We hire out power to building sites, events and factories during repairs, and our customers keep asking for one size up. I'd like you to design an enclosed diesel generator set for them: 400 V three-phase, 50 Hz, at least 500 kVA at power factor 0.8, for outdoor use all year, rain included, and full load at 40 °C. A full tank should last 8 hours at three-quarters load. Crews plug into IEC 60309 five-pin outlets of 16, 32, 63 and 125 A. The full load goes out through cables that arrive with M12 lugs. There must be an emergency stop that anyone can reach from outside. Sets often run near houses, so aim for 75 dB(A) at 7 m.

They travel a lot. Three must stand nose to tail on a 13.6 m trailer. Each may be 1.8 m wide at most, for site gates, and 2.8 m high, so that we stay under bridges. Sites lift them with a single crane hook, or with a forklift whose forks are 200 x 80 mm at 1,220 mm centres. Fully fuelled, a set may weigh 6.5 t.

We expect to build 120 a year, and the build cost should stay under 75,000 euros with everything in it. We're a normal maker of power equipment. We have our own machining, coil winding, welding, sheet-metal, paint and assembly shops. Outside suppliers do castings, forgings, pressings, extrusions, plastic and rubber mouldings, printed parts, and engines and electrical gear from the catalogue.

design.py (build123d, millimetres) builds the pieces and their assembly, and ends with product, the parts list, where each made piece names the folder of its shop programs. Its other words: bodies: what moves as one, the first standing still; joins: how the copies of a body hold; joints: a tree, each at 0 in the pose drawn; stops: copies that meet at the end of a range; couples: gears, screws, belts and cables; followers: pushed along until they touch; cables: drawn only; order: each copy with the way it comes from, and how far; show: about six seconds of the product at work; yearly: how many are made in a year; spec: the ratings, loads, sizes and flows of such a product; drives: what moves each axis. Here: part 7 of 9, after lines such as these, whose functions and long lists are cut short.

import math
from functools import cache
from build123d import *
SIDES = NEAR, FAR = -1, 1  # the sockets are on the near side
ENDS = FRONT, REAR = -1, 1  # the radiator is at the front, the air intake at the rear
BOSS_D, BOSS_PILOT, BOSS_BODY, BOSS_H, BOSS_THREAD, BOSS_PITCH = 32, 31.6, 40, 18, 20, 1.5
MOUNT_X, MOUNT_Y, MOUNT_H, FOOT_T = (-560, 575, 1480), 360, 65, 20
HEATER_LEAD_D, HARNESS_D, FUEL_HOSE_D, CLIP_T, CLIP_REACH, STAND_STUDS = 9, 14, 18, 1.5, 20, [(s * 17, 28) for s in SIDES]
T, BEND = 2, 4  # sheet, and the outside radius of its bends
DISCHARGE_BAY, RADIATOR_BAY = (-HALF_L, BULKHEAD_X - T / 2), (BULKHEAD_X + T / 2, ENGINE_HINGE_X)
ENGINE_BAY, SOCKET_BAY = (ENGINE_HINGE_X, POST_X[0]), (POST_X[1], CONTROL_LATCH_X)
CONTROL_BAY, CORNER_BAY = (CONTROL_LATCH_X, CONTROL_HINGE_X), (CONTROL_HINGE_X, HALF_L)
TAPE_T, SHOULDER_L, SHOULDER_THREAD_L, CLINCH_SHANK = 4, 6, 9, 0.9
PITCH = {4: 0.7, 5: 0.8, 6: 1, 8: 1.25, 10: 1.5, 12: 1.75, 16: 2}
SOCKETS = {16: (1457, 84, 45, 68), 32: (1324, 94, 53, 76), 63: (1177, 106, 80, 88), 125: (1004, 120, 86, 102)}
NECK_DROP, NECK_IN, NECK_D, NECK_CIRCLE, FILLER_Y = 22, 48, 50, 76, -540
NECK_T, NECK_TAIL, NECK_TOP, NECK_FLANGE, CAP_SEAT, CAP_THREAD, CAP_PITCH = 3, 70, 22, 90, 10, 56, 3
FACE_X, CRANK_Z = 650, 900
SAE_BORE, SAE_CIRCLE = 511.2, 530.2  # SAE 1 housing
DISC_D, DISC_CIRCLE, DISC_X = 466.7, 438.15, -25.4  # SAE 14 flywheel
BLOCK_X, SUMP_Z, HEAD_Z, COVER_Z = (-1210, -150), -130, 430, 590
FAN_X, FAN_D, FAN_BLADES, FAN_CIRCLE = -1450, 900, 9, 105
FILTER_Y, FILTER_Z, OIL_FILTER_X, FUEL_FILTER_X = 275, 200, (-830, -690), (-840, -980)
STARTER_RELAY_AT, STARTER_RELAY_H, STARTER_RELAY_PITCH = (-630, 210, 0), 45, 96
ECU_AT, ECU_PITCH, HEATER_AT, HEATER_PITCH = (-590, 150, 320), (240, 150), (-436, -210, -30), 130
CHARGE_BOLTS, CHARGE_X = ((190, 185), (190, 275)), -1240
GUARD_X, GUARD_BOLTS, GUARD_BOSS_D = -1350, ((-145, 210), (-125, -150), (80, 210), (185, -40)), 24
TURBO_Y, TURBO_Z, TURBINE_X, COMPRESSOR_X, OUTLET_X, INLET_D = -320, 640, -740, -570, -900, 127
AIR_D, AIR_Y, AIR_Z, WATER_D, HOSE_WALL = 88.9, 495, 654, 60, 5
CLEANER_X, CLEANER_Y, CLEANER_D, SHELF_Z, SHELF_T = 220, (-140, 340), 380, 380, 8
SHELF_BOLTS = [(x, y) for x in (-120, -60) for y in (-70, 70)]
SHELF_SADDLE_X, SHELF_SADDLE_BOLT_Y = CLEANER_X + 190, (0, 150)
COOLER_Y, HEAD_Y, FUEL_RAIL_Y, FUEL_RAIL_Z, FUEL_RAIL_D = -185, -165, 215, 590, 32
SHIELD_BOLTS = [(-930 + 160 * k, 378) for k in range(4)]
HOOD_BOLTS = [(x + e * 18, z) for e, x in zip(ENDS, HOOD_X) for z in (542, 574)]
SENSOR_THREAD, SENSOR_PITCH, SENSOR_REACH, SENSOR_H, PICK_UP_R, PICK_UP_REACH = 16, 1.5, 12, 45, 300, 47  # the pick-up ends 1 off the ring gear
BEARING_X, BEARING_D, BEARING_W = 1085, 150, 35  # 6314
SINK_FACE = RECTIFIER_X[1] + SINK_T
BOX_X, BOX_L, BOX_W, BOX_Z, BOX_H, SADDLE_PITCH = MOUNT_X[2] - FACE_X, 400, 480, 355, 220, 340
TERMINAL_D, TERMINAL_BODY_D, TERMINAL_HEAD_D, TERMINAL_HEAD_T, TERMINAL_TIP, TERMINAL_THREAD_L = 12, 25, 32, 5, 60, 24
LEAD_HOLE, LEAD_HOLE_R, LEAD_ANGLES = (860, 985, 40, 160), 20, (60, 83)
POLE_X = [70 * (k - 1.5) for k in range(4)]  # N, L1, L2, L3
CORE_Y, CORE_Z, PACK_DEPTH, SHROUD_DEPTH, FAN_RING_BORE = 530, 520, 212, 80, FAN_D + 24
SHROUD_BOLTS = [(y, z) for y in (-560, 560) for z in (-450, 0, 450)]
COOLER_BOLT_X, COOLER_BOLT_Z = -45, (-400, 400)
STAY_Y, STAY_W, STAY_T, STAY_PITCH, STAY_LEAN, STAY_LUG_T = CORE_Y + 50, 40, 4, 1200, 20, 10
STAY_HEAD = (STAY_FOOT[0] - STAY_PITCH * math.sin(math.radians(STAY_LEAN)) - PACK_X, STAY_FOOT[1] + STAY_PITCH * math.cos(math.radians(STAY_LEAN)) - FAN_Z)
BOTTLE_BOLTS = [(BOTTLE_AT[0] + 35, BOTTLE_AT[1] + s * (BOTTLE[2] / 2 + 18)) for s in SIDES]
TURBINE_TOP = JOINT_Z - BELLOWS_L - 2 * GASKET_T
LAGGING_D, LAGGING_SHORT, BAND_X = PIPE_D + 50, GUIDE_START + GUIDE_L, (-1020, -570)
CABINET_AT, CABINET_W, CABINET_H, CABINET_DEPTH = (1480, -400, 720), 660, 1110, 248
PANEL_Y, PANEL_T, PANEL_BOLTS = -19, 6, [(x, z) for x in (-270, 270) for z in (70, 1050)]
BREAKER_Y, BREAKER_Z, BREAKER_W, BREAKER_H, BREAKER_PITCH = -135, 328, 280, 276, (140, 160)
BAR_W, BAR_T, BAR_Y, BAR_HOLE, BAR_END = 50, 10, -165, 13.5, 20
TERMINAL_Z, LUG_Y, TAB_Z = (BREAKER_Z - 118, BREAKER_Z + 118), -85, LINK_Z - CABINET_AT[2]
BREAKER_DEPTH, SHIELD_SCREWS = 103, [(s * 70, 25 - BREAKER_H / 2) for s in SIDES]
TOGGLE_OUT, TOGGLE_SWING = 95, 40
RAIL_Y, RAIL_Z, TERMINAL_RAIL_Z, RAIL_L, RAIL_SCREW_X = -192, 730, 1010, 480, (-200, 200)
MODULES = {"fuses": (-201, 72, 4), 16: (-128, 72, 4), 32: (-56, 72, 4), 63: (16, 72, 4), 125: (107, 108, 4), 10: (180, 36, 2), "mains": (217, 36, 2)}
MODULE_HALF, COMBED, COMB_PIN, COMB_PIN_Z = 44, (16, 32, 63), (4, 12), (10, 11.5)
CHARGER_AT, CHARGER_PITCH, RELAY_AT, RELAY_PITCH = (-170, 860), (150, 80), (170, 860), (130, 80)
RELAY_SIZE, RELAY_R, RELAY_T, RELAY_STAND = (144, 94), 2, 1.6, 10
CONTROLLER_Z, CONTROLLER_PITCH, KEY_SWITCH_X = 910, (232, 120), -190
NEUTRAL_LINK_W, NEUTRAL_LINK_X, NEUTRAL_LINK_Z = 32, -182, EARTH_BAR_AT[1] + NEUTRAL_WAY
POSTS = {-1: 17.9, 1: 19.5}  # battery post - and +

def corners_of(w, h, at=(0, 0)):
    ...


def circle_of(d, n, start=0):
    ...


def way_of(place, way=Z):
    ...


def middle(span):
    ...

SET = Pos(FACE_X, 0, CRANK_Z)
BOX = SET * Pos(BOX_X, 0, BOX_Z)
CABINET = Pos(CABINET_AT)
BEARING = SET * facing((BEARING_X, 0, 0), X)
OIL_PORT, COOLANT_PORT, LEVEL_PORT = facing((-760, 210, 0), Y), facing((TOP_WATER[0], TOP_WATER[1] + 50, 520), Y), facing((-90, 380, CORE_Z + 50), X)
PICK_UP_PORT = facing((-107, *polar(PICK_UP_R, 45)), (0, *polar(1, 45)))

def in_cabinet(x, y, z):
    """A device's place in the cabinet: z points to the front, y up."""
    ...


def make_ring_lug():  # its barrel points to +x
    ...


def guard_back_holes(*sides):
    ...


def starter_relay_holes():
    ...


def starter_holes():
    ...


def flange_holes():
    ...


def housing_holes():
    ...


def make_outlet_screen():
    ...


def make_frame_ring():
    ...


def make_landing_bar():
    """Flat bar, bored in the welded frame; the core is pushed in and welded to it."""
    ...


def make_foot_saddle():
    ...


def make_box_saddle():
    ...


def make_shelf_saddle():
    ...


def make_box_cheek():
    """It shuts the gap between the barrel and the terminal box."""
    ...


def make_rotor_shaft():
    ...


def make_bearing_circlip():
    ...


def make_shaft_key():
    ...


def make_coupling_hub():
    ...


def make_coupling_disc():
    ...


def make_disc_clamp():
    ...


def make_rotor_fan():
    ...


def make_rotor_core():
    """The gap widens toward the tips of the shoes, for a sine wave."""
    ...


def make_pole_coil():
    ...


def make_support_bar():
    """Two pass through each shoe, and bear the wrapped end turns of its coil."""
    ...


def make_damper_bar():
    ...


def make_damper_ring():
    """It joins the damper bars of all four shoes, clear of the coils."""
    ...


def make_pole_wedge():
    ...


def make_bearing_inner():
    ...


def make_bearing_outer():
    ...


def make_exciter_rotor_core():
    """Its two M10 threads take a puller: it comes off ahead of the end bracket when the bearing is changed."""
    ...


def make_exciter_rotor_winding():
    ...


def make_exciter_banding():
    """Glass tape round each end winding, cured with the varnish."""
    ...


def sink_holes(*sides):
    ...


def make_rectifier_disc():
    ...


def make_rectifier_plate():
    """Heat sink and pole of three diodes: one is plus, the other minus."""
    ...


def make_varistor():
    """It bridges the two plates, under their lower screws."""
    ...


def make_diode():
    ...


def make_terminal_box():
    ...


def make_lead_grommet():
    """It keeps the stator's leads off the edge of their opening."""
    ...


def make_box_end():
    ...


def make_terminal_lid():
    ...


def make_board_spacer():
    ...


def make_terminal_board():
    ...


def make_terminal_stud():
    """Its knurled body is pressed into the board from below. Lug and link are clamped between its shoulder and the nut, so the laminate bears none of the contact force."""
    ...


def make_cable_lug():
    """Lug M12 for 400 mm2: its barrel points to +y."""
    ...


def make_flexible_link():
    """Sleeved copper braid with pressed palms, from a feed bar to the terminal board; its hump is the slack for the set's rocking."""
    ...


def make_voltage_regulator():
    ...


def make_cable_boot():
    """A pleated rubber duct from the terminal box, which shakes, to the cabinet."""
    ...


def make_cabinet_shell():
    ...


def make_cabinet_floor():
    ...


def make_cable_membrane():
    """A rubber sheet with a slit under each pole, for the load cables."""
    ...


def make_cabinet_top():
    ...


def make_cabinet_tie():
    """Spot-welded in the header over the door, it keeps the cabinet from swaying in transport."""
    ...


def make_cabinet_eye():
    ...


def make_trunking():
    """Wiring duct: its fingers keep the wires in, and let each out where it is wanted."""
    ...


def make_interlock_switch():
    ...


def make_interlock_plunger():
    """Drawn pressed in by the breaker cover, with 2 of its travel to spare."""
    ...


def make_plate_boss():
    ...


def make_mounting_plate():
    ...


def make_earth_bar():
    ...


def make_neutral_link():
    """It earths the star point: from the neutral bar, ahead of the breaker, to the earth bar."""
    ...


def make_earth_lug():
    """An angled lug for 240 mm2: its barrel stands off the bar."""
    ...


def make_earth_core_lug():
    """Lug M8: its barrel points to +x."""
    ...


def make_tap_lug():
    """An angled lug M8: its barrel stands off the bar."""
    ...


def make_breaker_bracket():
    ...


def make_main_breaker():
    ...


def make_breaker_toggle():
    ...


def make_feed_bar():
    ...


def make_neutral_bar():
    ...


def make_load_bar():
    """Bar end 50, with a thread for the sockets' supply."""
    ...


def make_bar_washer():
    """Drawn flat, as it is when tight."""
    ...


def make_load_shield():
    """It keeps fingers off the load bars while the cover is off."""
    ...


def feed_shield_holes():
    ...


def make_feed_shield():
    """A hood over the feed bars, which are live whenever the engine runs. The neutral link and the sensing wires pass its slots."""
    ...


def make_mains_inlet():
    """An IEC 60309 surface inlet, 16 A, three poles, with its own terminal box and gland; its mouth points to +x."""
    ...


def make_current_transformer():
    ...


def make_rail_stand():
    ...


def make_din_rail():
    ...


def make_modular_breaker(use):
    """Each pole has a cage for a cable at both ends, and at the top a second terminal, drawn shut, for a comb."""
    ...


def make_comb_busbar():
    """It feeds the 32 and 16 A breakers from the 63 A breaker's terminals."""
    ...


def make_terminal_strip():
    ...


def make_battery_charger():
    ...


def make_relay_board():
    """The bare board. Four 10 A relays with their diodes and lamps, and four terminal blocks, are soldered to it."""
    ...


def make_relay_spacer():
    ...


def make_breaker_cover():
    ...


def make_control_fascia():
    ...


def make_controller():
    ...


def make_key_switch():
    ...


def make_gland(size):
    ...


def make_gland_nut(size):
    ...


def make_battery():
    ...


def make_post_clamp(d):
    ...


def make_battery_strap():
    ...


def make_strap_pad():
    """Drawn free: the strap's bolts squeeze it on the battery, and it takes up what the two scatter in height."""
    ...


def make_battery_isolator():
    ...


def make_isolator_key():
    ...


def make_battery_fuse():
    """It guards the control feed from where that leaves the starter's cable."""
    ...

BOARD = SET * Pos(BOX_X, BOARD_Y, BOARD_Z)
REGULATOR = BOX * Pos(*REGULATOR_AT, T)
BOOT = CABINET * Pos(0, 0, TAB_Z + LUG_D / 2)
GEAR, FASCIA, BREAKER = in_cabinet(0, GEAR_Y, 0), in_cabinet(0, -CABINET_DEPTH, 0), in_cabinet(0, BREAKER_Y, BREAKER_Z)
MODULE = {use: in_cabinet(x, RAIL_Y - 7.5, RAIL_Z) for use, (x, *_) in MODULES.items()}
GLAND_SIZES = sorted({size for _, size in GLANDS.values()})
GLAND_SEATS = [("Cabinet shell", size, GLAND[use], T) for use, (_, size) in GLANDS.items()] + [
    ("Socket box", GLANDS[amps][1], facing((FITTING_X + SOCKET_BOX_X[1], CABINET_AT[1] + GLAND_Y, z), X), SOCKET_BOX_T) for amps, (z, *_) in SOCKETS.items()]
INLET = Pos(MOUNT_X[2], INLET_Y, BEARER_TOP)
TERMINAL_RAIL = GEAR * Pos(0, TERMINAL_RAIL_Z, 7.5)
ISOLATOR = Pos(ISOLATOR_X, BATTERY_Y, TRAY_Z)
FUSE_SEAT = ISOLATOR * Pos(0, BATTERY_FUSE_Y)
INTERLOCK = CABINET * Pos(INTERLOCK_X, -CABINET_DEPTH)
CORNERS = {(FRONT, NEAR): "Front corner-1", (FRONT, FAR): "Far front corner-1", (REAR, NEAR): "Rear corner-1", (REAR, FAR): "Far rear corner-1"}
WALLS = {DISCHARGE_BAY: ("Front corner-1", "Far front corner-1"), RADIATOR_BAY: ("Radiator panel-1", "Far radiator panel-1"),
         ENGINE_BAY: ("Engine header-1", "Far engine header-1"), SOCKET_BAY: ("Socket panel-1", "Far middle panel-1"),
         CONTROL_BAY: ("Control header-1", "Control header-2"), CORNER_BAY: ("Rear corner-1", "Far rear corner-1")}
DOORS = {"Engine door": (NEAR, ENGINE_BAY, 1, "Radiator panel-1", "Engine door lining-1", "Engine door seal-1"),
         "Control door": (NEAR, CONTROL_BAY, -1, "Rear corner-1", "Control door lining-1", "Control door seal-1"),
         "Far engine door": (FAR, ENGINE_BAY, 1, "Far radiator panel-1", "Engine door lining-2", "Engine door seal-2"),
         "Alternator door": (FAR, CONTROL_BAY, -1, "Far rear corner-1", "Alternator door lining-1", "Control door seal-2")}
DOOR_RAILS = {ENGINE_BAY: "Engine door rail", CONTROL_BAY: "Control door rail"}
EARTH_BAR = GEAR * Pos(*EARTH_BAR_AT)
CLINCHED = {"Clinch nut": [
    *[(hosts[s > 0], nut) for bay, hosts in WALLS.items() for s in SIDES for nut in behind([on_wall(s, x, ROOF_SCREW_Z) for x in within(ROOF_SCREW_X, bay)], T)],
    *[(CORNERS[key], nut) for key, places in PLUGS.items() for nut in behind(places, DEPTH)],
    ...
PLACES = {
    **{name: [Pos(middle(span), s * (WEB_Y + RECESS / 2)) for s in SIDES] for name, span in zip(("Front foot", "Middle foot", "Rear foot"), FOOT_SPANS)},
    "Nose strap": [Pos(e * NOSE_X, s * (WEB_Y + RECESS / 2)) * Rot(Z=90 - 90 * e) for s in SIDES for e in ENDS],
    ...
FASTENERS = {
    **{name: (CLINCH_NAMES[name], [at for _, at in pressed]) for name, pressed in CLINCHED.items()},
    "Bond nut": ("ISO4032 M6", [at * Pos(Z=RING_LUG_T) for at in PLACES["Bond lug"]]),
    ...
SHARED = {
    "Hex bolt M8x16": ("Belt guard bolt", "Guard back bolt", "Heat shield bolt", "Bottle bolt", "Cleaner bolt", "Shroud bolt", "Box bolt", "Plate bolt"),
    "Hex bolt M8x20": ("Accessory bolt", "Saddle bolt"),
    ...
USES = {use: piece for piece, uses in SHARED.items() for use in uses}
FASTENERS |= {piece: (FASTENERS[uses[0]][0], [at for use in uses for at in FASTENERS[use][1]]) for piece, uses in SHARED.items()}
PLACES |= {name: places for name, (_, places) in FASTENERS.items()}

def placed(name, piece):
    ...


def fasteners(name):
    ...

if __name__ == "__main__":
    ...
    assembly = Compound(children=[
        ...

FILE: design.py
        BEARING * make_bearing_outer(),  # Bearing outer-1
        *placed("Frame ring", make_frame_ring()),  # Frame ring
        *placed("Landing bar", make_landing_bar()),  # Landing bar
        *placed("Foot saddle", make_foot_saddle()),  # Foot saddle
        *placed("Box saddle", make_box_saddle()),  # Box saddle
        SET * Pos(SHELF_SADDLE_X, 0) * make_shelf_saddle(),  # Shelf saddle-1
        *placed("Box cheek", make_box_cheek()),  # Box cheek
        *placed("Outlet screen", make_outlet_screen()),  # Outlet screen
        *fasteners("Housing bolt"),  # Housing bolt
        *fasteners("Frame bolt"),  # Frame bolt
        *fasteners("Field screw"),  # Field screw
        # Rotor
        SET * make_rotor_shaft(),  # Rotor shaft-1
        SET * make_coupling_hub(),  # Coupling hub-1
        SET * make_rotor_fan(),  # Rotor fan-1
        SET * make_rotor_core(),  # Rotor core-1
        SET * make_exciter_rotor_core(),  # Exciter rotor core-1
        SET * make_exciter_rotor_winding(),  # Exciter rotor winding-1
        SET * make_rectifier_disc(),  # Rectifier disc-1
        SET * Pos(DISC_X, 0) * make_disc_clamp(),  # Disc clamp-1
        BEARING * make_bearing_inner(),  # Bearing inner-1
        SET * Pos(BEARING_X + BEARING_W, 0) * make_bearing_circlip(),  # Bearing circlip-1
        SET * Pos(SINK_FACE, 0, sink_holes(FAR)[0][1]) * make_varistor(),  # Varistor-1
        *placed("Coupling disc", make_coupling_disc()),  # Coupling disc
        *placed("Shaft key", make_shaft_key()),  # Shaft key
        *placed("Pole coil", make_pole_coil()),  # Pole coil
        *placed("Pole wedge", make_pole_wedge()),  # Pole wedge
        *placed("Damper bar", make_damper_bar()),  # Damper bar
        *placed("Damper ring", make_damper_ring()),  # Damper ring
        *placed("Support bar", make_support_bar()),  # Support bar
        *placed("Exciter banding", make_exciter_banding()),  # Exciter banding
        *placed("Rectifier plate", make_rectifier_plate()),  # Rectifier plate
        *placed("Diode", make_diode()),  # Diode
        *placed("Reverse diode", make_diode()),  # Reverse diode
        *fasteners("Hub bolt"),  # Hub bolt
        *fasteners("Carrier screw"),  # Carrier screw
        *fasteners("Locked pan screw M4"),  # Locked pan screw M4
        # Terminal box
        BOX * make_terminal_box(),  # Terminal box-1
        SET * Pos(middle(LEAD_HOLE[:2]), middle(LEAD_HOLE[2:]), BOX_Z) * make_lead_grommet(),  # Lead grommet-1
        BOX * Pos(Z=BOX_H) * make_terminal_lid(),  # Terminal lid-1
        BOARD * make_terminal_board(),  # Terminal board-1
        REGULATOR * make_voltage_regulator(),  # Voltage regulator-1
        BOOT * make_cable_boot(),  # Cable boot-1
        *placed("Box end", make_box_end()),  # Box end
        *placed("Board spacer", make_board_spacer()),  # Board spacer
        *placed("Bar washer", make_bar_washer()),  # Bar washer
        *placed("Stator lug", make_cable_lug()),  # Stator lug

        *placed("Flexible link", make_flexible_link()),  # Flexible link
        *fasteners("Board bolt"),  # Board bolt
        *placed("Terminal stud", make_terminal_stud()),  # Terminal stud
        *fasteners("Terminal nut M12"),  # Terminal nut M12
        *fasteners("Locked pan screw M5"),  # Locked pan screw M5
        # Cabinet
        CABINET * make_cabinet_shell(),  # Cabinet shell-1
        CABINET * make_cabinet_floor(),  # Cabinet floor-1
        CABINET * Pos(Z=CABINET_H) * make_cabinet_top(),  # Cabinet top-1
        CABINET * Pos(0, BAR_Y) * make_cable_membrane(),  # Cable membrane-1
        in_cabinet(0, PANEL_Y, 0) * make_mounting_plate(),  # Mounting plate-1
        GEAR * make_breaker_bracket(),  # Breaker bracket-1
        GEAR * Pos(0, RAIL_Z) * make_rail_stand(),  # Rail stand-1
        GEAR * Pos(*CHARGER_AT) * make_battery_charger(),  # Battery charger-1
        GEAR * Pos(*RELAY_AT, RELAY_STAND) * make_relay_board(),  # Relay board-1
        EARTH_BAR * make_earth_bar(),  # Earth bar-1
        CABINET * Pos(POLE_X[0], BAR_Y, TERMINAL_Z[1]) * make_neutral_bar(),  # Neutral bar-1
        CABINET * Pos(Z=NEUTRAL_LINK_Z) * make_neutral_link(),  # Neutral link-1
        BREAKER * make_main_breaker(),  # Main breaker-1
        BREAKER * Pos(Z=TOGGLE_OUT) * make_breaker_toggle(),  # Breaker toggle-1
        BREAKER * Pos(Z=BREAKER_DEPTH) * make_load_shield(),  # Load shield-1
        BREAKER * Pos(Z=BREAKER_DEPTH) * make_feed_shield(),  # Feed shield-1
        MODULE[16] * make_modular_breaker(16),  # Breaker 16 A-1
        MODULE[32] * make_modular_breaker(32),  # Breaker 32 A-1
        MODULE[63] * make_modular_breaker(63),  # Breaker 63 A-1
        MODULE[125] * make_modular_breaker(125),  # Breaker 125 A-1
        MODULE[10] * make_modular_breaker(10),  # Breaker 10 A-1
        TERMINAL_RAIL * make_terminal_strip(),  # Terminal strip-1
        MODULE["mains"] * make_modular_breaker("mains"),  # Mains breaker-1
        MODULE["fuses"] * make_modular_breaker("fuses"),  # Fuse holder-1
        MODULE[COMBED[1]] * make_comb_busbar(),  # Comb busbar-1
        INLET * make_mains_inlet(),  # Mains inlet-1
        INTERLOCK * make_interlock_switch(),  # Interlock switch-1
        INTERLOCK * make_interlock_plunger(),  # Interlock plunger-1
        FASCIA * make_breaker_cover(),  # Breaker cover-1
        FASCIA * make_control_fascia(),  # Control fascia-1
        FASCIA * Pos(0, CONTROLLER_Z, T) * make_controller(),  # Controller-1
        FASCIA * Pos(KEY_SWITCH_X, CONTROLLER_Z, T) * make_key_switch(),  # Key switch-1
        *placed("Plate boss", make_plate_boss()),  # Plate boss
        *placed("Cabinet eye", make_cabinet_eye()),  # Cabinet eye
        *placed("Cabinet tie", make_cabinet_tie()),  # Cabinet tie
        *placed("Earth core lug", make_earth_core_lug()),  # Earth core lug
        *placed("Earth lug", make_earth_lug()),  # Earth lug
        *placed("Tap lug", make_tap_lug()),  # Tap lug
        *placed("Sense lug", make_ring_lug()),  # Sense lug
        *placed("Feed bar", make_feed_bar()),  # Feed bar
        *placed("Load bar", make_load_bar()),  # Load bar
        *placed("Current transformer", make_current_transformer()),  # Current transformer
        *placed("DIN rail", make_din_rail()),  # DIN rail
        *placed("Trunking", make_trunking()),  # Trunking
        *placed("Relay spacer", make_relay_spacer()),  # Relay spacer
        *placed("Gland M20", make_gland(20)),  # Gland M20
        *placed("Gland nut M20", make_gland_nut(20)),  # Gland nut M20
        *placed("Gland M25", make_gland(25)),  # Gland M25
        *placed("Gland nut M25", make_gland_nut(25)),  # Gland nut M25
        *placed("Gland M32", make_gland(32)),  # Gland M32
        *placed("Gland nut M32", make_gland_nut(32)),  # Gland nut M32
        *placed("Gland M40", make_gland(40)),  # Gland M40
        *placed("Gland nut M40", make_gland_nut(40)),  # Gland nut M40
        *placed("Gland M63", make_gland(63)),  # Gland M63
        *placed("Gland nut M63", make_gland_nut(63)),  # Gland nut M63
        *fasteners("Hex bolt M8x12"),  # Hex bolt M8x12
        *fasteners("Earth bar screw"),  # Earth bar screw
        *fasteners("Button screw M6"),  # Button screw M6
        *fasteners("Breaker screw"),  # Breaker screw
        *fasteners("Bar bolt"),  # Bar bolt
        *fasteners("Lug bolt"),  # Lug bolt
        *fasteners("Pan screw M4x8"),  # Pan screw M4x8
        *fasteners("Trunking rivet"),  # Trunking rivet
        *fasteners("Interlock screw"),  # Interlock screw
        # Batteries
        *placed("Battery", make_battery()),  # Battery
        *placed("Battery strap", make_battery_strap()),  # Battery strap
        *placed("Strap pad", make_strap_pad()),  # Strap pad
        *placed("Minus clamp", make_post_clamp(POSTS[-1])),  # Minus clamp
        *placed("Plus clamp", make_post_clamp(POSTS[1])),  # Plus clamp
        ISOLATOR * make_battery_isolator(),  # Battery isolator-1
        ISOLATOR * make_isolator_key(),  # Isolator key-1
        FUSE_SEAT * make_battery_fuse(),  # Battery fuse-1
        *fasteners("Strap bolt"),  # Strap bolt
    ])

# ---------------------------------------------------------------- what each piece is
CREAM, BLACK, GREY, ENGINE_GREY, SILVER = "#e6e0cb paint", "#222734 paint", "#2f4f6f paint", "#4a4f55 paint", "#9a9c9e paint"
MADE = [  # material, finish, pieces
    ("mild steel S235", BLACK, "Skid web, Far skid web, Top rail, Far top rail, Front foot, Middle foot, Rear foot, Nose strap, Eye ring, Stiffener, Fork tunnel, Front plate, "
     "Rear plate, End ledge, Cross member, Bearer, Mount pad, Front floor, Rear floor, Tank tray, Tank end, Tank drain end, Tank lid, Tank spigot, Weld boss, "
     "Cabinet leg, Silencer leg, Battery tray, Battery stop, Battery strap, Rail strip, Deck duct, Hose stand, Rail doubler, Radiator stay, Stay lug, Cleat rail"),
    ("mild steel S235", CREAM, "Ladder post, Far ladder post, Post back, Post head, Ladder tread, Beam cap, Beam diaphragm, Upstand, Plate boss, Cabinet eye, "
     "Door strip, Frame strip, Grille bar"),
    ("structural steel S355", CREAM, "Post foot, Beam plate, Lifting beam, Lifting eye, Roof grille"),
    ("steel DC01", CREAM, "Door stop, Rear corner, Far rear corner, Front corner, Far front corner, Radiator panel, Far radiator panel, Socket panel, Far middle panel, "
     "Engine sill, Far engine sill, Control sill, Engine header, Far engine header, Control header, Engine louvre, Control louvre, End sill, End header, Front panel, "
     "Intake panel, Intake baffle, Bulkhead, Front roof, Rear roof, Roof gable, Roof bow, Roof hatch, Engine door, Control door, Far engine door, Alternator door, "
     "Engine door rail, Control door rail, Notch plate, Socket frame, Socket well, Cabinet shell, Cabinet floor, Cabinet top, Cabinet tie, Breaker cover, Control fascia, "
     "Intake louvre, Louvre cheek, Baffle gutter, Socket box, Socket box cover"),
    ("steel DC01", BLACK, "Belt guard, Far belt guard, Near guard back, Far guard back, Fan shroud, Fan ring"),
    ("galvanised steel DX51D", "zinc steel", "Rail stand"),
    ("mild steel S235", "steel", "Tank baffle"),
    ("foam", "#2b2b2b foam", "Baffle lining, Wall lining, Roof lining, Hatch lining, Engine door lining, Control door lining, "
     "Alternator door lining, Radiator seal, Front roof tape, Rear roof tape, Gable tape, End tape"),
    ("rubber EPDM", "black rubber", "Cable membrane, Hatch gasket, Strap pad"),
    ("mild steel S235", ENGINE_GREY, "Cleaner shelf"),
    ("aluminium 5052-H32", "aluminium", "Nameplate"),
    ("PA12", "black plastic", "Stop shroud"),
    ("PA6-GF30", "black plastic", "Filler pocket"),
    ("aluminium 6061-T6", "aluminium", "Filler neck"),
    ("mild steel S235", SILVER, "Charge pipe, Pipe bead, Intake pipe"),
    ("stainless steel 304", "stainless steel", "Exhaust flange, Exhaust pipe, Pipe hanger, Silencer shell, Silencer inlet, Tail pipe, Silencer end, Silencer baffle, Silencer tube, "
     "Silencer liner, Hanger foot, Exhaust stub, Manifold shield, Turbine shield, Earth boss"),
    ("cast iron", GREY, "Adaptor, End bracket"),
    ("mild steel S235", GREY, "Stator barrel, Frame ring, Landing bar, Foot saddle, Box saddle, Box cheek, Alternator foot, Shelf saddle"),
    ("steel DC01", GREY, "Outlet screen, Air baffle, Cowl band, Cowl grille, Terminal box, Box end, Terminal lid"),
    ("electrical steel M400-50A", "steel", "Stator core, Rotor core, Exciter field core, Exciter rotor core"),
    ("copper winding", "copper", "Stator winding, Pole coil, Exciter field winding, Exciter rotor winding"),
    ("steel C45", "blackened steel", "Rotor shaft, Coupling hub, Support bar"),
    ("spring steel", "blackened steel", "Coupling disc"),
    ("alloy steel 42CrMo4", "zinc steel", "Terminal stud"),
    ("structural steel S355", "zinc steel", "Disc clamp"),
    ("mild steel S235", "zinc steel", "Board spacer, Mounting plate, Breaker bracket"),
    ("aluminium A356", "aluminium", "Rotor fan"),
    ("G10 laminate", "#7d9a5a plastic", "Rectifier disc, Terminal board, Pole wedge"),
    ("copper ETP", "tin", "Feed bar, Neutral bar, Load bar, Earth bar, Neutral link"),
    ("copper ETP", "copper", "Damper bar, Damper ring, Rectifier plate"),
    ("PC V0", "clear", "Load shield, Feed shield"),
    ("FR4", "green plastic", "Relay board"),
]


def thread(male, d, pitch, start, end):
    return {"male": male, "d": d, "pitch": pitch, "from": list(Vector(start)), "to": list(Vector(end))}


def tapped(d, places, axis, start, end):
    """The tapped holes of a bought piece, as holes() draws them."""
    k = "xyz".index(axis)
    return [thread(False, d, PITCH[d], *[(*at[:k], w, *at[k:]) for w in (start, end)]) for at in places]


def on_axis(male, d, pitch, start, end):
    return [thread(male, d, pitch, (0, 0, start), (0, 0, end))]


def port_thread(at, depth=SENSOR_REACH + 4):
    return thread(False, SENSOR_THREAD, SENSOR_PITCH, at.position, (at * Pos(Z=-depth)).position)


def bought(name, material, finish, grams, threads=None):
    return {"bought": name, "material": material, "finish": finish, "grams": grams} | ({"threads": threads} if threads else {})


ENGINE = "diesel engine, six cylinders, 12.9 L, turbocharged, 470 kW at 1500 rpm, common rail"
HINGE, LATCH = "stainless canopy hinge 112 x 76", "stainless paddle slam latch 135 x 128 with spring bolt and key lock"
E_STOP, RAIN_CAP = "emergency stop switch, 22 mm, 40 mm latching head, 2 NC, 24 V 6 A", "counterweighted rain cap for a 140 stack, with clamp band"
CHARGING, MCCB = "charging alternator 28 V 90 A with pulley", "moulded-case circuit breaker, 4 poles, 400 V 800 A 50 kA, 24 V shunt trip"
BATTERY_SWITCH = "battery isolator switch 24 V, 300 A continuous, 900 A cranking"
COVER_SWITCH = "plunger limit switch 30 x 50 x 16, 24 V 3 A"
FITTING = on_axis(True, BOSS_THREAD, BOSS_PITCH, 0, -14)
BOUGHT = {
    "Entry grommet": bought("EPDM edge grommet 176 x 116", "rubber EPDM", "black rubber", 70),
    "Lead grommet": bought("EPDM edge grommet 125 x 120", "rubber EPDM", "black rubber", 10),
    "Drain plug": bought("hexagon plug M20 x 1.5 with bonded seal", "steel", "zinc steel", 70, FITTING),
    "Vent plug": bought("vent plug M20 x 1.5, bore 12, with gauze and bonded seal", "steel", "zinc steel", 50, FITTING),
    "Drain valve": bought("angle drain ball valve M20 x 1.5 with cap and bonded seal", "brass", "brass", 320, FITTING),
    "Fuel standpipe": bought("tank standpipe M20 x 1.5, 230 long, 12 mm hose tail, with bonded seal", "steel", "zinc steel", 160, FITTING),
    "Level sender": bought("reed fuel level sender M20 x 1.5, 240 long, 10 to 180 ohm, with bonded seal", "stainless steel 304", "stainless steel", 280, FITTING),
    "Tank breather": bought("tank breather M20 x 1.5 with fill-limiting dip tube, riser, 16 mm union and bonded seal", "steel", "zinc steel", 420, FITTING),
    "Panel plug": bought("push-in blanking plug 26", "rubber EPDM", "black rubber", 4),
    "Door buffer": bought("push-in rubber buffer 18 x 25", "rubber EPDM", "#efece2 rubber", 6),
    "Serrated bolt M8": bought("serrated flange bolt DIN 6921 M8 x 16", "steel", "zinc steel", 15, on_axis(True, 8, PITCH[8], 0, -16)),
    "Serrated nut M8": bought("serrated flange nut DIN 6923 M8", "steel", "zinc steel", 7, on_axis(False, 8, PITCH[8], 0, 8)),
    "Socket box screw": bought("serrated flange bolt DIN 6921 M5 x 10", "steel", "zinc steel", 4, on_axis(True, 5, PITCH[5], 0, -10)),
    "Box earth stud": bought("serrated flange bolt DIN 6921 M8 x 20", "stainless steel 304", "stainless steel", 17, on_axis(True, 8, PITCH[8], 0, -20)),
    "Charging bolt": bought("serrated flange bolt DIN 6921 M10 x 35", "steel", "zinc steel", 35, on_axis(True, 10, PITCH[10], 0, -35)),
    **{name: bought(f"serrated flange bolt DIN 6921 M16 x {long}, 8.8", "steel", "zinc steel", 60 + 1.4 * long, on_axis(True, 16, PITCH[16], 0, -long))
       for name, long in (("Post bolt", 70), ("Serrated bolt M16", 45))},
    "Post nut": bought("serrated flange nut DIN 6923 M16", "steel", "zinc steel", 45, on_axis(False, 16, PITCH[16], 0, 16)),
    "Turbine bolt": bought("serrated flange bolt DIN 6921 M16 x 30", "stainless steel 304", "stainless steel", 100, on_axis(True, 16, PITCH[16], 0, -30)),
    "Flange nut": bought("serrated flange nut DIN 6923 M16", "stainless steel 304", "stainless steel", 45, on_axis(False, 16, PITCH[16], 0, 16)),
    "Serrated nut M12": bought("serrated flange nut DIN 6923 M12", "stainless steel 304", "stainless steel", 20, on_axis(False, 12, PITCH[12], 0, 12)),
    "Roof screw": bought(f"pan-head shoulder screw DIN 923 M6 x {SHOULDER_L}", "stainless steel 304", "stainless steel", 8,
                         on_axis(True, 6, PITCH[6], -SHOULDER_L, -SHOULDER_L - SHOULDER_THREAD_L)),
    "Bond lug": bought("tinned ring lug 6 mm2, M6", "copper", "zinc steel", 3),
    "Sense lug": bought("tinned ring lug 2.5 mm2, M6", "copper", "zinc steel", 3),
    "Weld stud": bought("large-flange weld stud M6 x 12", "mild steel S235", BLACK, 4, on_axis(True, 6, 1, 12, 0)),
    **{name: bought(f"rubber-lined P-clip {d}, M6", "steel", "zinc steel", d)
       for name, d in (("Heater lead clip", HEATER_LEAD_D), ("Harness clip", HARNESS_D), ("Fuel hose clip", FUEL_HOSE_D))},
    "Window": bought("toughened glass pane 360 x 272 x 4", "glass", "clear", 980),
    "Engine door seal": bought("EPDM bulb seal 14 x 14, frame 838 x 1168", "rubber EPDM", "black rubber", 480),
    "Control door seal": bought("EPDM bulb seal 14 x 14, frame 732 x 1168", "rubber EPDM", "black rubber", 450),
    "Hinge frame leaf": bought(HINGE, "stainless steel 304", "chrome", 110),
    "Hinge door leaf": bought(HINGE, "stainless steel 304", "chrome", 140),
    "Latch body": bought(LATCH, "stainless steel 304", "chrome", 380),
    "Latch paddle": bought(LATCH, "stainless steel 304", "chrome", 200),
    "Latch bolt": bought(LATCH, "stainless steel 304", "stainless steel", 150),
    "Stop switch": bought(E_STOP, "PA6", "yellow plastic", 45, on_axis(True, 22, 1.5, 0, -16)),
    "Stop button": bought(E_STOP, "PA6", "red plastic", 20),
    "Switch nut": bought("switch ring nut M22 x 1.5", "PA6", "black plastic", 3, on_axis(False, 22, 1.5, 0, 6)),
    **{f"Socket {amps} A": bought(f"IEC 60309 panel socket with spring lid, 5 poles, 400 V {amps} A", "PA6", "#d9d6dc plastic", 100 + 8 * amps) for amps in SOCKETS},
    **{f"Socket lid {amps} A": bought(f"IEC 60309 panel socket with spring lid, 5 poles, 400 V {amps} A", "PA6", "#d8324a plastic", 30 + amps) for amps in SOCKETS},
    "Fuel cap": bought("locking fuel cap M56 x 3 with gasket", "aluminium", "#1e9fb4 paint", 160, on_axis(False, CAP_THREAD, CAP_PITCH, CAP_SEAT, NECK_TOP)),
    "Filler hose": bought("moulded fuel hose elbow, bore 50", "rubber NBR", "black rubber", 420),
    **{name: bought(f"worm-drive hose clip {bore + 2 * HOSE_WALL:.0f}", "stainless steel 304", "stainless steel", 35)
       for name, bore in (("Filler clip", NECK_D), ("Intake clip", INLET_D), ("Coolant clip", WATER_D),
                          ("Lagging band", LAGGING_D - 2 * HOSE_WALL))},
    "Rubber mount": bought("bell anti-vibration mount 800 kg, M16", "steel", "zinc steel", 1900, on_axis(False, 16, 2, MOUNT_H, MOUNT_H - 32)),
    "Engine block": bought(ENGINE, "cast iron", ENGINE_GREY, 540000, [
        port_thread(OIL_PORT), *tapped(8, SHIELD_BOLTS, "y", COOLER_Y, COOLER_Y + 20), *tapped(8, starter_relay_holes(), "y", STARTER_RELAY_AT[1], STARTER_RELAY_AT[1] - 20),
        *tapped(10, CHARGE_BOLTS, "x", CHARGE_X, CHARGE_X + 28), *tapped(8, GUARD_BOLTS, "x", GUARD_X + T, GUARD_X + 24),
        *tapped(8, guard_back_holes(*SIDES), "x", CHARGE_X, CHARGE_X + 20), *tapped(8, corners_of(*ECU_PITCH, ECU_AT[::2]), "y", ECU_AT[1], ECU_AT[1] - 20),
        *tapped(8, [(HEATER_AT[0], HEATER_AT[2] + s * HEATER_PITCH / 2) for s in SIDES], "y", HEATER_AT[1], HEATER_AT[1] + 20),
        *[thread(True, 30, 2, (x, s * FILTER_Y, FILTER_Z), (x, s * FILTER_Y, FILTER_Z - 20)) for s, places in zip(SIDES, (OIL_FILTER_X, FUEL_FILTER_X)) for x in places]]),
    "Flywheel housing": bought(ENGINE, "cast iron", ENGINE_GREY, 90000, [
        port_thread(PICK_UP_PORT, PICK_UP_R - SAE_BORE / 2),
        *tapped(10, housing_holes(), "x", 0, -26), *tapped(12, starter_holes(), "x", BLOCK_X[1], BLOCK_X[1] + 28), *tapped(10, SHELF_BOLTS, "z", SHELF_Z, SHELF_Z - 25)]),
    "Cylinder head": bought(ENGINE, "cast iron", ENGINE_GREY, 210000, [port_thread(COOLANT_PORT), *tapped(8, HOOD_BOLTS, "y", HEAD_Y, HEAD_Y + 20)]),
    "Rocker cover": bought(ENGINE, "aluminium", "aluminium", 16000),
    "Oil sump": bought(ENGINE, "steel", BLACK, 24000),
    "Exhaust manifold": bought(ENGINE, "cast iron", "#6b4a3a paint", 28000),
    "Turbocharger": bought(ENGINE, "cast iron", SILVER, 34000, tapped(16, [(OUTLET_X + u, TURBO_Y + v) for u, v in flange_holes()], "z",
                                                                    TURBINE_TOP - CRANK_Z, TURBINE_TOP - CRANK_Z - 18)),
    "Crankshaft": bought(ENGINE, "steel", "steel", 225000, tapped(12, circle_of(DISC_CIRCLE, 8), "x", DISC_X, DISC_X - 28)),
    "Fan hub": bought(ENGINE, "steel", "steel", 12000, tapped(10, circle_of(FAN_CIRCLE, 6), "x", FAN_X, FAN_X + 22)),
    "Cooling fan": bought("pusher fan impeller 900, nine blades", "PA6-GF30", "black plastic", 7500),
    "Fan belt": bought("ribbed belt 10PK1725", "rubber EPDM", "black rubber", 350),
    "Charging alternator": bought(CHARGING, "aluminium", "aluminium", 5000),
    "Charging pulley": bought(CHARGING, "steel", "steel", 2500),
    "Starter": bought("starter motor 24 V 6 kW with solenoid", "steel", BLACK, 15000),
    "Starter relay": bought("starter relay 24 V, coil 2 A, contacts 100 A", "steel", "zinc steel", 380),
    "Oil filter": bought("spin-on oil filter 108 x 230", "steel", "white paint", 1300, on_axis(False, 30, 2, 0, -24)),
    "Fuel filter": bought("spin-on fuel filter 108 x 230 with water trap", "steel", "white paint", 1100, on_axis(False, 30, 2, 0, -24)),
    "Engine control unit": bought("engine control unit 24 V 150 W", "aluminium", "aluminium", 2800),
    "Block heater": bought("coolant heater 230 V 2000 W with thermostat and thermal fuse", "aluminium", "aluminium", 1900),
    **{name: bought(f"{kind}, M16 x 1.5", "brass", "brass", 70, on_axis(True, SENSOR_THREAD, SENSOR_PITCH, 0, -reach)) for name, kind, reach in (
        ("Oil pressure sensor", "oil pressure sensor 10 bar, 5 V", SENSOR_REACH), ("Coolant sensor", "coolant temperature sensor NTC, 5 V", SENSOR_REACH),
        ("Coolant level sensor", "capacitive coolant level sensor 24 V", SENSOR_REACH), ("Speed sensor", "magnetic speed sensor", PICK_UP_REACH))},
    "Air cleaner": bought("air cleaner 380 x 480 with paper element and straps", "steel", BLACK, 14000),
    "Intake hose": bought("heavy-wall moulded intake elbow, bore 127, wall 10, 70 Shore A", "rubber EPDM", "black rubber", 1250),
    "Intake sleeve": bought("straight intake coupling hose, bore 127 x 115", "rubber EPDM", "black rubber", 290),
    "Radiator": bought("radiator 1060 x 1040 x 114 with frame and 1 bar cap", "aluminium", BLACK, 115000, [
        port_thread(LEVEL_PORT), *tapped(8, SHROUD_BOLTS, "x", 0, -10), *tapped(8, BOTTLE_BOLTS, "y", CORE_Y + 6, CORE_Y - 8),
        *[t for s in SIDES for t in tapped(10, [STAY_HEAD], "y", s * STAY_Y, s * (STAY_Y - 25))]]),
    "Overflow bottle": bought("coolant overflow bottle 2.5 L with vented cap", "HDPE", "white plastic", 320),
    "Charge cooler": bought("charge-air cooler 900 x 1030 x 62 with closing plates", "aluminium", "aluminium", 34000,
                            [t for s in SIDES for t in tapped(10, [(COOLER_BOLT_X, z) for z in COOLER_BOLT_Z], "y", s * CORE_Y, s * (CORE_Y - 25))]),
    "Fan guard": bought("wire fan guard half for a 900 fan", "steel", "zinc steel", 3000),
    "Charge hose": bought("aramid-reinforced silicone hump hose, bore 89 x 122, 250 C", "silicone", "#b5472a rubber", 230),
    "Charge clip": bought("spring-loaded T-bolt hose clip 99 x 19", "stainless steel 304", "stainless steel", 110),
    "Top hose": bought("moulded coolant hose elbow, bore 60", "rubber EPDM", "black rubber", 900),
    "Bottom hose": bought("moulded coolant hose, offset, bore 60", "rubber EPDM", "black rubber", 400),
    "Exhaust bellows": bought("flanged exhaust bellows DN125 PN 6 x 230, 12 convolutions", "stainless steel 304", "stainless steel", 7000),
    "Run bellows": bought("weld-end exhaust bellows DN125 x 260, 16 convolutions", "stainless steel 304", "stainless steel", 1600),
    "Exhaust sleeve": bought("exhaust band clamp 140 x 90 for a butt joint, two bolts", "stainless steel 304", "stainless steel", 700),
    "Elbow jacket": bought("insulation jacket with draw straps for an elbow 140, R 190, 25 thick, 650 C", "mineral wool felt", "aluminium", 700),
    "Bellows jacket": bought("weatherproof insulation jacket with draw straps for a bellows and elbow 140, 650 C", "mineral wool felt", "aluminium", 1500),
    "Pipe guide": bought("insulated pipe clamp 140 x 198 x 50, calcium silicate in a stainless band, 650 C", "stainless steel 304", "stainless steel", 750),
    "Exhaust elbow": bought("butt-weld elbow 139.7 x 3, 90 degrees, R 190", "stainless steel 304", "stainless steel", 3000),
    "Exhaust gasket": bought("tanged graphite flange gasket DN125 PN 6 x 2", "graphite", "#55575a paint", 35),
    "Exhaust lagging": bought("mineral wool pipe section 140 x 25, foil faced", "mineral wool felt", "aluminium", 1800),
    "Silencer wool": bought("basalt wool mat 25, faced with fine stainless mesh, rolled", "mineral wool felt", "#b9a878 felt", 1800),
    "Discharge lining": bought("glass-cloth faced rock wool slab 816 x 1540 x 25, 100 kg/m3", "mineral wool felt", "#2b2b2b felt", 3150),  # round the hot silencer
    "Front lining": bought("glass-cloth faced rock wool slab 986 x 1360 x 25, 100 kg/m3", "mineral wool felt", "#2b2b2b felt", 3350),
    "Rain collar": bought(RAIN_CAP, "stainless steel 304", "stainless steel", 450),
    "Rain flap": bought(RAIN_CAP, "stainless steel 304", "stainless steel", 400),
    "Shaft key": bought("parallel key DIN 6885 A 28 x 16 x 200", "steel C45", "steel", 680),
    **{name: {"bought": "BEARING 6314 with two seals (2RS), greased for life, clearance C3"} for name in ("Bearing inner", "Bearing outer")},
    "Bearing O-ring": bought("O-ring 149 x 3", "rubber FKM", "black rubber", 6),
    "Exciter banding": bought("resin-glass banding tape 14 x 0.3, class H, four turns", "glass fabric", "#d8c9a0 fabric", 20),
    "Bearing circlip": bought("circlip DIN 471 70 x 2.5", "spring steel", "blackened steel", 22) | {"flexible": True},
    **{name: bought(f"stud diode 1200 V 70 A, M8, {pole} on the stud", "copper", "zinc steel", 20, on_axis(True, 8, PITCH[8], 0, -11))
       for name, pole in (("Diode", "cathode"), ("Reverse diode", "anode"))},
    "Varistor": bought("varistor 460 V with two lugs", "epoxy", "#2456a6 plastic", 12),
    "Bar washer": bought("conical spring washer DIN 6796 M12", "spring steel", "zinc steel", 12),
    "Voltage regulator": bought("automatic voltage regulator 400 V, field 100 V 4 A", "PA6", "black plastic", 450),
    "Stator lug": bought("tinned crimp lug 400 mm2, M12", "copper", "zinc steel", 480),
    "Flexible link": bought("sleeved tinned copper braid 400 mm2, 1000 A, palms 50 x 10, holes 13 at 440", "copper", "zinc steel", 1900),
    "Cable boot": bought("flanged flexible cable duct 300 x 80 x 160", "PVC", "black plastic", 800),
    "Main breaker": bought(MCCB, "BMC", "#3b3d40 plastic", 12500, tapped(4, SHIELD_SCREWS + feed_shield_holes(), "z", BREAKER_DEPTH, BREAKER_DEPTH - 10)
                           + tapped(12, [(x, z - BREAKER_Z) for x in POLE_X for z in TERMINAL_Z], "z", BREAKER_Y - BAR_Y, BREAKER_Y - BAR_Y - 24)),
    "Breaker toggle": bought(MCCB, "BMC", "black plastic", 80),
    "Current transformer": bought("current transformer 800/5 A for a 50 x 10 bar", "PC", "black plastic", 350),
    "DIN rail": bought("DIN rail 35 x 7.5 x 480, slotted", "steel", "zinc steel", 150),
    "Trunking": bought("slotted wiring duct 40 x 40 x 600", "PVC", "grey plastic", 220),
    "Interlock switch": bought(COVER_SWITCH, "zinc", "black paint", 90),
    "Interlock plunger": bought(COVER_SWITCH, "stainless steel 304", "stainless steel", 8),
    "Earth lug": bought("tinned crimp lug 240 mm2, M12, angled", "copper", "zinc steel", 230),
    "Tap lug": bought("tinned crimp lug M8, angled, 25 or 35 mm2 to suit its core", "copper", "zinc steel", 20),
    "Comb busbar": bought("insulated comb busbar, 4 poles, 12 pins, 16 mm2, 400 V 80 A", "copper", "#d9d9d4 plastic", 190),
    "Earth core lug": bought("tinned crimp lug M8, 2.5 to 35 mm2 to suit its core", "copper", "zinc steel", 12),
    **{f"Breaker {amps} A": bought(f"modular overcurrent and residual-current breaker, 4 poles, 400 V {amps} A 10 kA, with rail clip", "PA6", "#d9d9d4 plastic", 7 * MODULES[amps][1])
       for amps in SOCKETS},
    "Breaker 10 A": bought("modular control breaker, 2 poles, 24 V 10 A, with rail clip", "PA6", "#d9d9d4 plastic", 240),
    "Terminal strip": bought("24 rail terminals 6 mm2 with rail clips", "PA6", "grey plastic", 340),
    "Mains inlet": bought("mains inlet IEC 60309, 3 poles, 230 V 16 A", "PA6", "#2456a6 plastic", 120),
    "Mains breaker": bought("modular overcurrent and residual-current breaker, 2 poles, 230 V 16 A, with rail clip", "PA6", "#d9d9d4 plastic", 240),
    "Fuse holder": bought("modular fuse holder, 3 poles and neutral, 400 V, with 2 A fuses 10 x 38 and rail clip", "PA6", "#d9d9d4 plastic", 250),
    "Battery charger": bought("battery charger 230 V to 24 V 5 A", "aluminium", "black paint", 700),
    "Relay spacer": bought("nylon spacer 8 x 4.3 x 10", "PA6", "white plastic", 1),
    "Controller": bought("generator set controller 24 V 8 W, 245 x 184, cut-out 220 x 160", "PC", "#39425a plastic", 800, tapped(4, corners_of(*CONTROLLER_PITCH), "z", 0, 7.5)),
    "Key switch": bought("control key switch, 22 mm, 24 V 10 A", "PA6", "grey plastic", 60, on_axis(True, 22, 1.5, 0, -16)),
    **{f"Gland M{size}": bought(f"cable gland M{size} x 1.5", "PA6", "grey plastic", size, on_axis(True, size, 1.5, 0, -10)) for size in GLAND_SIZES},
    **{f"Gland nut M{size}": bought(f"gland lock nut M{size} x 1.5", "PA6", "grey plastic", 4, on_axis(False, size, 1.5, 0, 5)) for size in GLAND_SIZES},
    "Battery": bought("lead-acid starter battery 12 V 110 Ah, 353 x 175 x 190", "PP", "black plastic", 25000),
    "Minus clamp": bought("battery post clamp, minus", "brass", "brass", 90),
    "Plus clamp": bought("battery post clamp, plus", "brass", "brass", 90),
    "Battery isolator": bought(BATTERY_SWITCH, "PA6", "black plastic", 300),
    "Isolator key": bought(BATTERY_SWITCH, "PA6", "red plastic", 30),
    "Battery fuse": bought("strip fuse 32 V 30 A in a covered holder, studs M5 at 30", "PA6", "black plastic", 60),
}
PIECES = {name: {"folder": name.lower().replace(" ", "_"), "material": material, "finish": finish} for material, finish, names in MADE for name in names.split(", ")}
PIECES["Weld boss"]["threads"] = on_axis(False, BOSS_THREAD, BOSS_PITCH, BOSS_H, 0)
PIECES["Filler neck"]["threads"] = on_axis(True, CAP_THREAD, CAP_PITCH, NECK_TOP, CAP_SEAT)
PIECES["Terminal stud"]["threads"] = on_axis(True, TERMINAL_D, PITCH[TERMINAL_D], TERMINAL_TIP, TERMINAL_TIP - TERMINAL_THREAD_L)
PIECES |= {name: {"bought": catalogue} for name, (catalogue, _) in FASTENERS.items() if name not in USES} | BOUGHT
for name in ("Stainless button screw M6", "Stainless pan screw M5", "Hinge screw M6", "Latch screw", "Pan screw M5x12", "Flange bolt", "Long flange bolt", "Silencer bolt",
             "Earth stud", "Earth stud washer", "Earth nut"):  # in the weather or the heat: A2
    PIECES[name] |= {"material": "stainless steel 304", "finish": "stainless steel"}
for name in ("Hub bolt", "Carrier screw", "Housing bolt", "Frame bolt", "Field screw", "Board bolt", "Starter bolt", "Stay bolt", "Strap bolt", "Post bolt", "Serrated bolt M16",
             "Hinge screw M6", "Hex bolt M8x12", "Hex bolt M8x16", "Hex bolt M8x20", "Hex bolt M10x25", "Hex bolt M12x20", "Hex bolt M12x25",
             "Locked pan screw M4", "Locked pan screw M5", "Locked button screw M6"):  # they turn or shake
    PIECES[name]["bought"] += " with thread lock"


def numbered(name):
    """The copies of a piece, or of one use of a shared part."""
    piece = USES.get(name, name)
    uses = SHARED.get(piece, ())
    before = sum(len(PLACES[use]) for use in uses[:uses.index(name)]) if name in uses else 0
    return [f"{piece}-{before + k + 1}" for k in range(len(PLACES.get(name, [name])))]


def copies(*names):
    """All copies of these pieces; a name with a number stands for itself."""
    return [copy for name in names for copy in (numbered(name) if name in PIECES or name in USES else [name])]


def share(name, k, parts):
    """The k-th of so many equal shares of a piece's copies."""
    count = len(PLACES[name]) // parts
    return copies(name)[k * count:(k + 1) * count]


def clinched(host, *names):
    return [copy for name in names or CLINCHED for copy, (owner, _) in zip(copies(name), CLINCHED[name]) if owner == host]


def rails_of(door_name):
    side, bay, *_ = DOORS[door_name]
    return share(DOOR_RAILS[bay], SIDES.index(side), 2)


def glands_in(host, piece):
    """The copies of "Gland" or "Gland nut" in this piece."""
    return [f"{piece} M{size}-{k + 1}" for size in GLAND_SIZES for k, seat in enumerate(seat for seat in GLAND_SEATS if seat[1] == size) if seat[0] == host]


# ---------------------------------------------------------------- joins: MIG welds, spot welds on laps of 2 mm sheet; glue on windings is their varnish
def join(kind, host, *names):
    return [[copy, copies(host)[0], kind] for copy in copies(*names)]


def join_each(kind, hosts, *names):
    """Shares the copies of each piece evenly among the hosts."""
    hosts = copies(*hosts)
    return [[copy, host, kind] for name in names for k, host in enumerate(hosts) for copy in share(name, k, len(hosts))]


LADDERS, WEBS = ["Ladder post", "Far ladder post"], ["Skid web", "Far skid web"]
DOOR_POSTS = [frame for _, _, _, frame, *_ in DOORS.values()]
RAIL_DEVICES = [*[f"Breaker {amps} A" for amps in (*SOCKETS, 10)], "Mains breaker", "Fuse holder"]
JOINS = [
    *join("weld", "Tank tray", "Tank end", "Tank drain end", "Tank baffle", "Tank lid", "Fork tunnel"),
    *join("weld", "Tank drain end", "Weld boss-6"),
    *join("weld", "Tank lid", "Tank end", "Tank drain end", "Tank baffle", "Tank spigot", *copies("Weld boss")[6:], "Battery tray", "Cabinet leg-1", "Deck duct", "Weld stud"),
    *[pair for web in WEBS for pair in join("weld", web, "Fork tunnel", "Cross member", "Tank lid", "Front floor", "Rear floor", "Bearer", "Front plate", "Rear plate")],
    *join_each("weld", WEBS, "Front foot", "Middle foot", "Rear foot", "Nose strap", "Eye ring", "Stiffener", "Rail doubler"),
    *join("weld", "Skid web-1", "Top rail", *copies("Weld boss")[:3]),
    *join("weld", "Far skid web", "Far top rail", *copies("Weld boss")[3:5]),
    *join_each("weld", ["Top rail", "Far top rail"], "Rail strip", "Stiffener", "Silencer leg"),
    *join("weld", "Front plate", "Top rail", "Far top rail", "End ledge-1"),
    *join("weld", "Rear plate", "Top rail", "Far top rail", "End ledge-2", "Earth boss-1"),
    *join_each("weld", ["Bearer"], "Mount pad"),
    *join("weld", "Bearer-1", "Stay lug"),
    *join("weld", "Cleat rail", "Cabinet leg"),
    *join("weld", "Battery tray", "Battery stop"),
    *join("weld", "Front floor", "Silencer leg"),
    *join("weld", "Rear floor", "Cabinet leg-2"),
    *join("glue", "Rear plate", "Entry grommet"),
    *join_each("weld", LADDERS, "Post back", "Post foot", "Post head", "Ladder tread", "Door stop"),
    *join("weld", "Lifting beam", "Beam diaphragm", "Beam plate", "Beam cap", "Lifting eye"),
    *join("weld", "Beam plate", "Upstand"),
    *join("glue", "Beam plate", "Gable tape"),
    *[[copy, host, "press"] for name, pressed in CLINCHED.items() for copy, (host, _) in zip(copies(name), pressed)],
    *join_each("snap", DOOR_POSTS, "Door buffer"),
    *join_each("weld", DOOR_POSTS, "Frame strip"),
    *join_each("weld", DOORS, "Door strip"),
    *join_each("weld", WALLS[ENGINE_BAY], "Engine louvre"),
    *join_each("weld", WALLS[CONTROL_BAY], "Control louvre"),
    *join("weld", "Control header-1", "Cabinet tie"),
    *join("weld", "Intake panel", "Intake baffle", "Baffle gutter", "Louvre cheek"),
    *join("weld", "Intake baffle", "Baffle gutter"),
    *[pair for cheek in copies("Louvre cheek") for pair in join("weld", cheek, "Intake louvre")],
    *join("glue", "Intake baffle", "Baffle lining"),
    *join_each("glue", ["End header"], "End tape"),

    *[[corner, "Front roof-1" if end == FRONT else "Rear roof-1", "glue"] for (end, _), corner in CORNERS.items()],  # a bead of polyurethane sealant on each corner's top edge
    *join_each("snap", ["Front panel", "Intake panel"], "Panel plug"),
    *join_each("weld", ["Front roof", "Rear roof"], "Roof gable", "Roof bow"),
    *join("weld", "Front roof", "Roof grille"),
    *join("weld", "Roof grille", "Grille bar"),
    *join("glue", "Front roof", "Hatch lining", *copies("Roof lining")[:2]),
    *join("glue", "Rear roof", *copies("Roof lining")[2:]),
    *join_each("glue", WALLS[DISCHARGE_BAY], "Discharge lining", "Front roof tape"),
    *join_each("glue", WALLS[SOCKET_BAY], "Rear roof tape"),
    *join_each("glue", [*WALLS[RADIATOR_BAY], "Far middle panel"], "Wall lining"),
    *join("glue", "Front panel", "Front lining"),
    *[pair for name, (*_, frame, foam, seal) in DOORS.items() for pair in join("weld", name, *rails_of(name)) + join("glue", name, foam) + join("glue", frame, seal)],
    *join("glue", "Control door", "Window"),
    *join("weld", "Socket frame", "Socket well"),
    *join("clamp", "Filler hose", "Filler clip", "Tank spigot", "Filler neck"),
    *join("clamp", "Intake sleeve", *share("Intake clip", 0, 2), "Turbocharger", "Intake pipe"),
    *join("clamp", "Intake hose", *share("Intake clip", 1, 2), "Intake pipe", "Air cleaner"),
    *join("clamp", "Top hose", *share("Coolant clip", 0, 2), "Cylinder head", "Radiator"),
    *join("clamp", "Bottom hose", *share("Coolant clip", 1, 2), "Engine block", "Radiator"),
    *join("clamp", "Charge hose-1", "Charge clip-1", "Charge clip-3", "Turbocharger", "Charge pipe-1"),
    *join("clamp", "Charge hose-2", "Charge clip-2", "Charge clip-4", "Cylinder head", "Charge pipe-2"),
    *join("clamp", "Charge hose-3", "Charge clip-5", "Charge clip-7", "Charge cooler", "Charge pipe-1"),
    *join("clamp", "Charge hose-4", "Charge clip-6", "Charge clip-8", "Charge cooler", "Charge pipe-2"),
    *join("weld", "Fan shroud", "Fan ring"),
    *join_each("weld", ["Charge pipe"], "Pipe bead"),
    *join("glue", "Radiator", "Radiator seal"),
    *join("weld", "Exhaust elbow-1", "Exhaust flange-1", "Exhaust pipe"),
    *join("weld", "Run bellows", "Exhaust pipe", "Exhaust elbow-2"),
    *join("weld", "Exhaust elbow-2", "Exhaust stub"),
    *join("clamp", "Elbow jacket", "Exhaust elbow-1"),
    *join("clamp", "Bellows jacket", "Exhaust elbow-2"),
    *join("clamp", "Pipe guide", "Exhaust pipe"),
    *join("weld", "Pipe hanger", "Hanger foot"),
    *join("clamp", "Exhaust lagging", "Lagging band", "Exhaust pipe"),
    *join("weld", "Silencer shell", "Silencer baffle", "Silencer end", "Silencer inlet", "Tail pipe"),
    *join("weld", "Silencer baffle-1", "Silencer tube", "Silencer liner"),
    *join("weld", "Silencer baffle-2", "Silencer tube"),
    *join("clamp", "Exhaust sleeve", "Exhaust stub", "Silencer inlet"),
    *join("clamp", "Tail pipe", "Rain collar"),
    *join("weld", "Stator barrel", "Frame ring", "Landing bar", "Foot saddle", "Box saddle", "Shelf saddle", "Box cheek"),
    *[pair for foot in copies("Alternator foot") for pair in join("weld", foot, "Foot saddle")],
    *join("weld", "Foot saddle-2", "Earth boss-2"),
    *join("weld", "Stator core", "Landing bar"),
    *join("glue", "Stator core", "Stator winding"),
    *join("press", "Rotor shaft", "Rotor core", "Rotor fan", "Coupling hub", "Bearing inner", "Exciter rotor core"),
    *join("snap", "Rotor shaft", "Bearing circlip"),
    *[pair for ring in copies("Damper ring") for pair in join("solder", ring, "Damper bar")],  # brazed by torch
    *join("glue", "Rotor core", "Pole coil", "Pole wedge", "Damper ring", "Support bar"),
    *join("press", "End bracket", "Exciter field core"),
    *join("glue", "Exciter field core", "Exciter field winding"),
    *join("glue", "Exciter rotor core", "Exciter rotor winding"),
    *join("glue", "Exciter rotor winding", "Exciter banding"),
    *join("weld", "Cowl band", "Cowl grille"),
    *join("weld", "Terminal box", "Box end"),
    *join("snap", "Terminal box", "Lead grommet"),
    *join("press", "Terminal board", "Terminal stud"),
    *join("weld", "Cabinet shell", "Cabinet floor", "Cabinet top", "Plate boss", "Cabinet eye"),
    *join("glue", "Cabinet floor", "Cable membrane"),
    *join("snap", "DIN rail-1", *RAIL_DEVICES),
    *join("snap", "DIN rail-2", "Terminal strip"),
    *join("clamp", "Comb busbar", *[f"Breaker {amps} A" for amps in COMBED]),
    *join_each("glue", ["Battery strap"], "Strap pad"),
    *join_each("clamp", ["Battery"], "Minus clamp", "Plus clamp"),
]


# ---------------------------------------------------------------- what moves
def hinge(name, carrier, place, axis, **more):
    """A hinge that turns the body of the same name about an axis of place."""
    return {"name": name, "type": "hinge", "on": carrier, "moves": name, "at": list(place.position), "axis": list(way_of(place, axis)), **more}


BODIES = {
    "frame": ["Skid web-1"],
    "crankshaft": copies("Crankshaft", "Coupling disc", "Disc clamp", "Disc bolt", "Hub bolt", "Coupling hub", "Rotor shaft", "Shaft key", "Rotor fan", "Rotor core",
                         "Pole coil", "Bearing inner", "Exciter rotor core", "Exciter rotor winding", "Rectifier disc", "Diode", "Reverse diode", "Rectifier plate",
                         "Varistor", "Carrier screw", "Sink screw", "Damper bar", "Damper ring", "Pole wedge", "Support bar", "Exciter banding", "Bearing circlip"),
    "fan": copies("Fan hub", "Cooling fan", "Fan bolt"),
    "charging pulley": copies("Charging pulley"),
    "stop button": copies("Stop button"),
    "breaker toggle": copies("Breaker toggle"),
    "battery key": copies("Isolator key"),
    "fuel cap": copies("Fuel cap"),
    "rain flap": copies("Rain flap"),
}
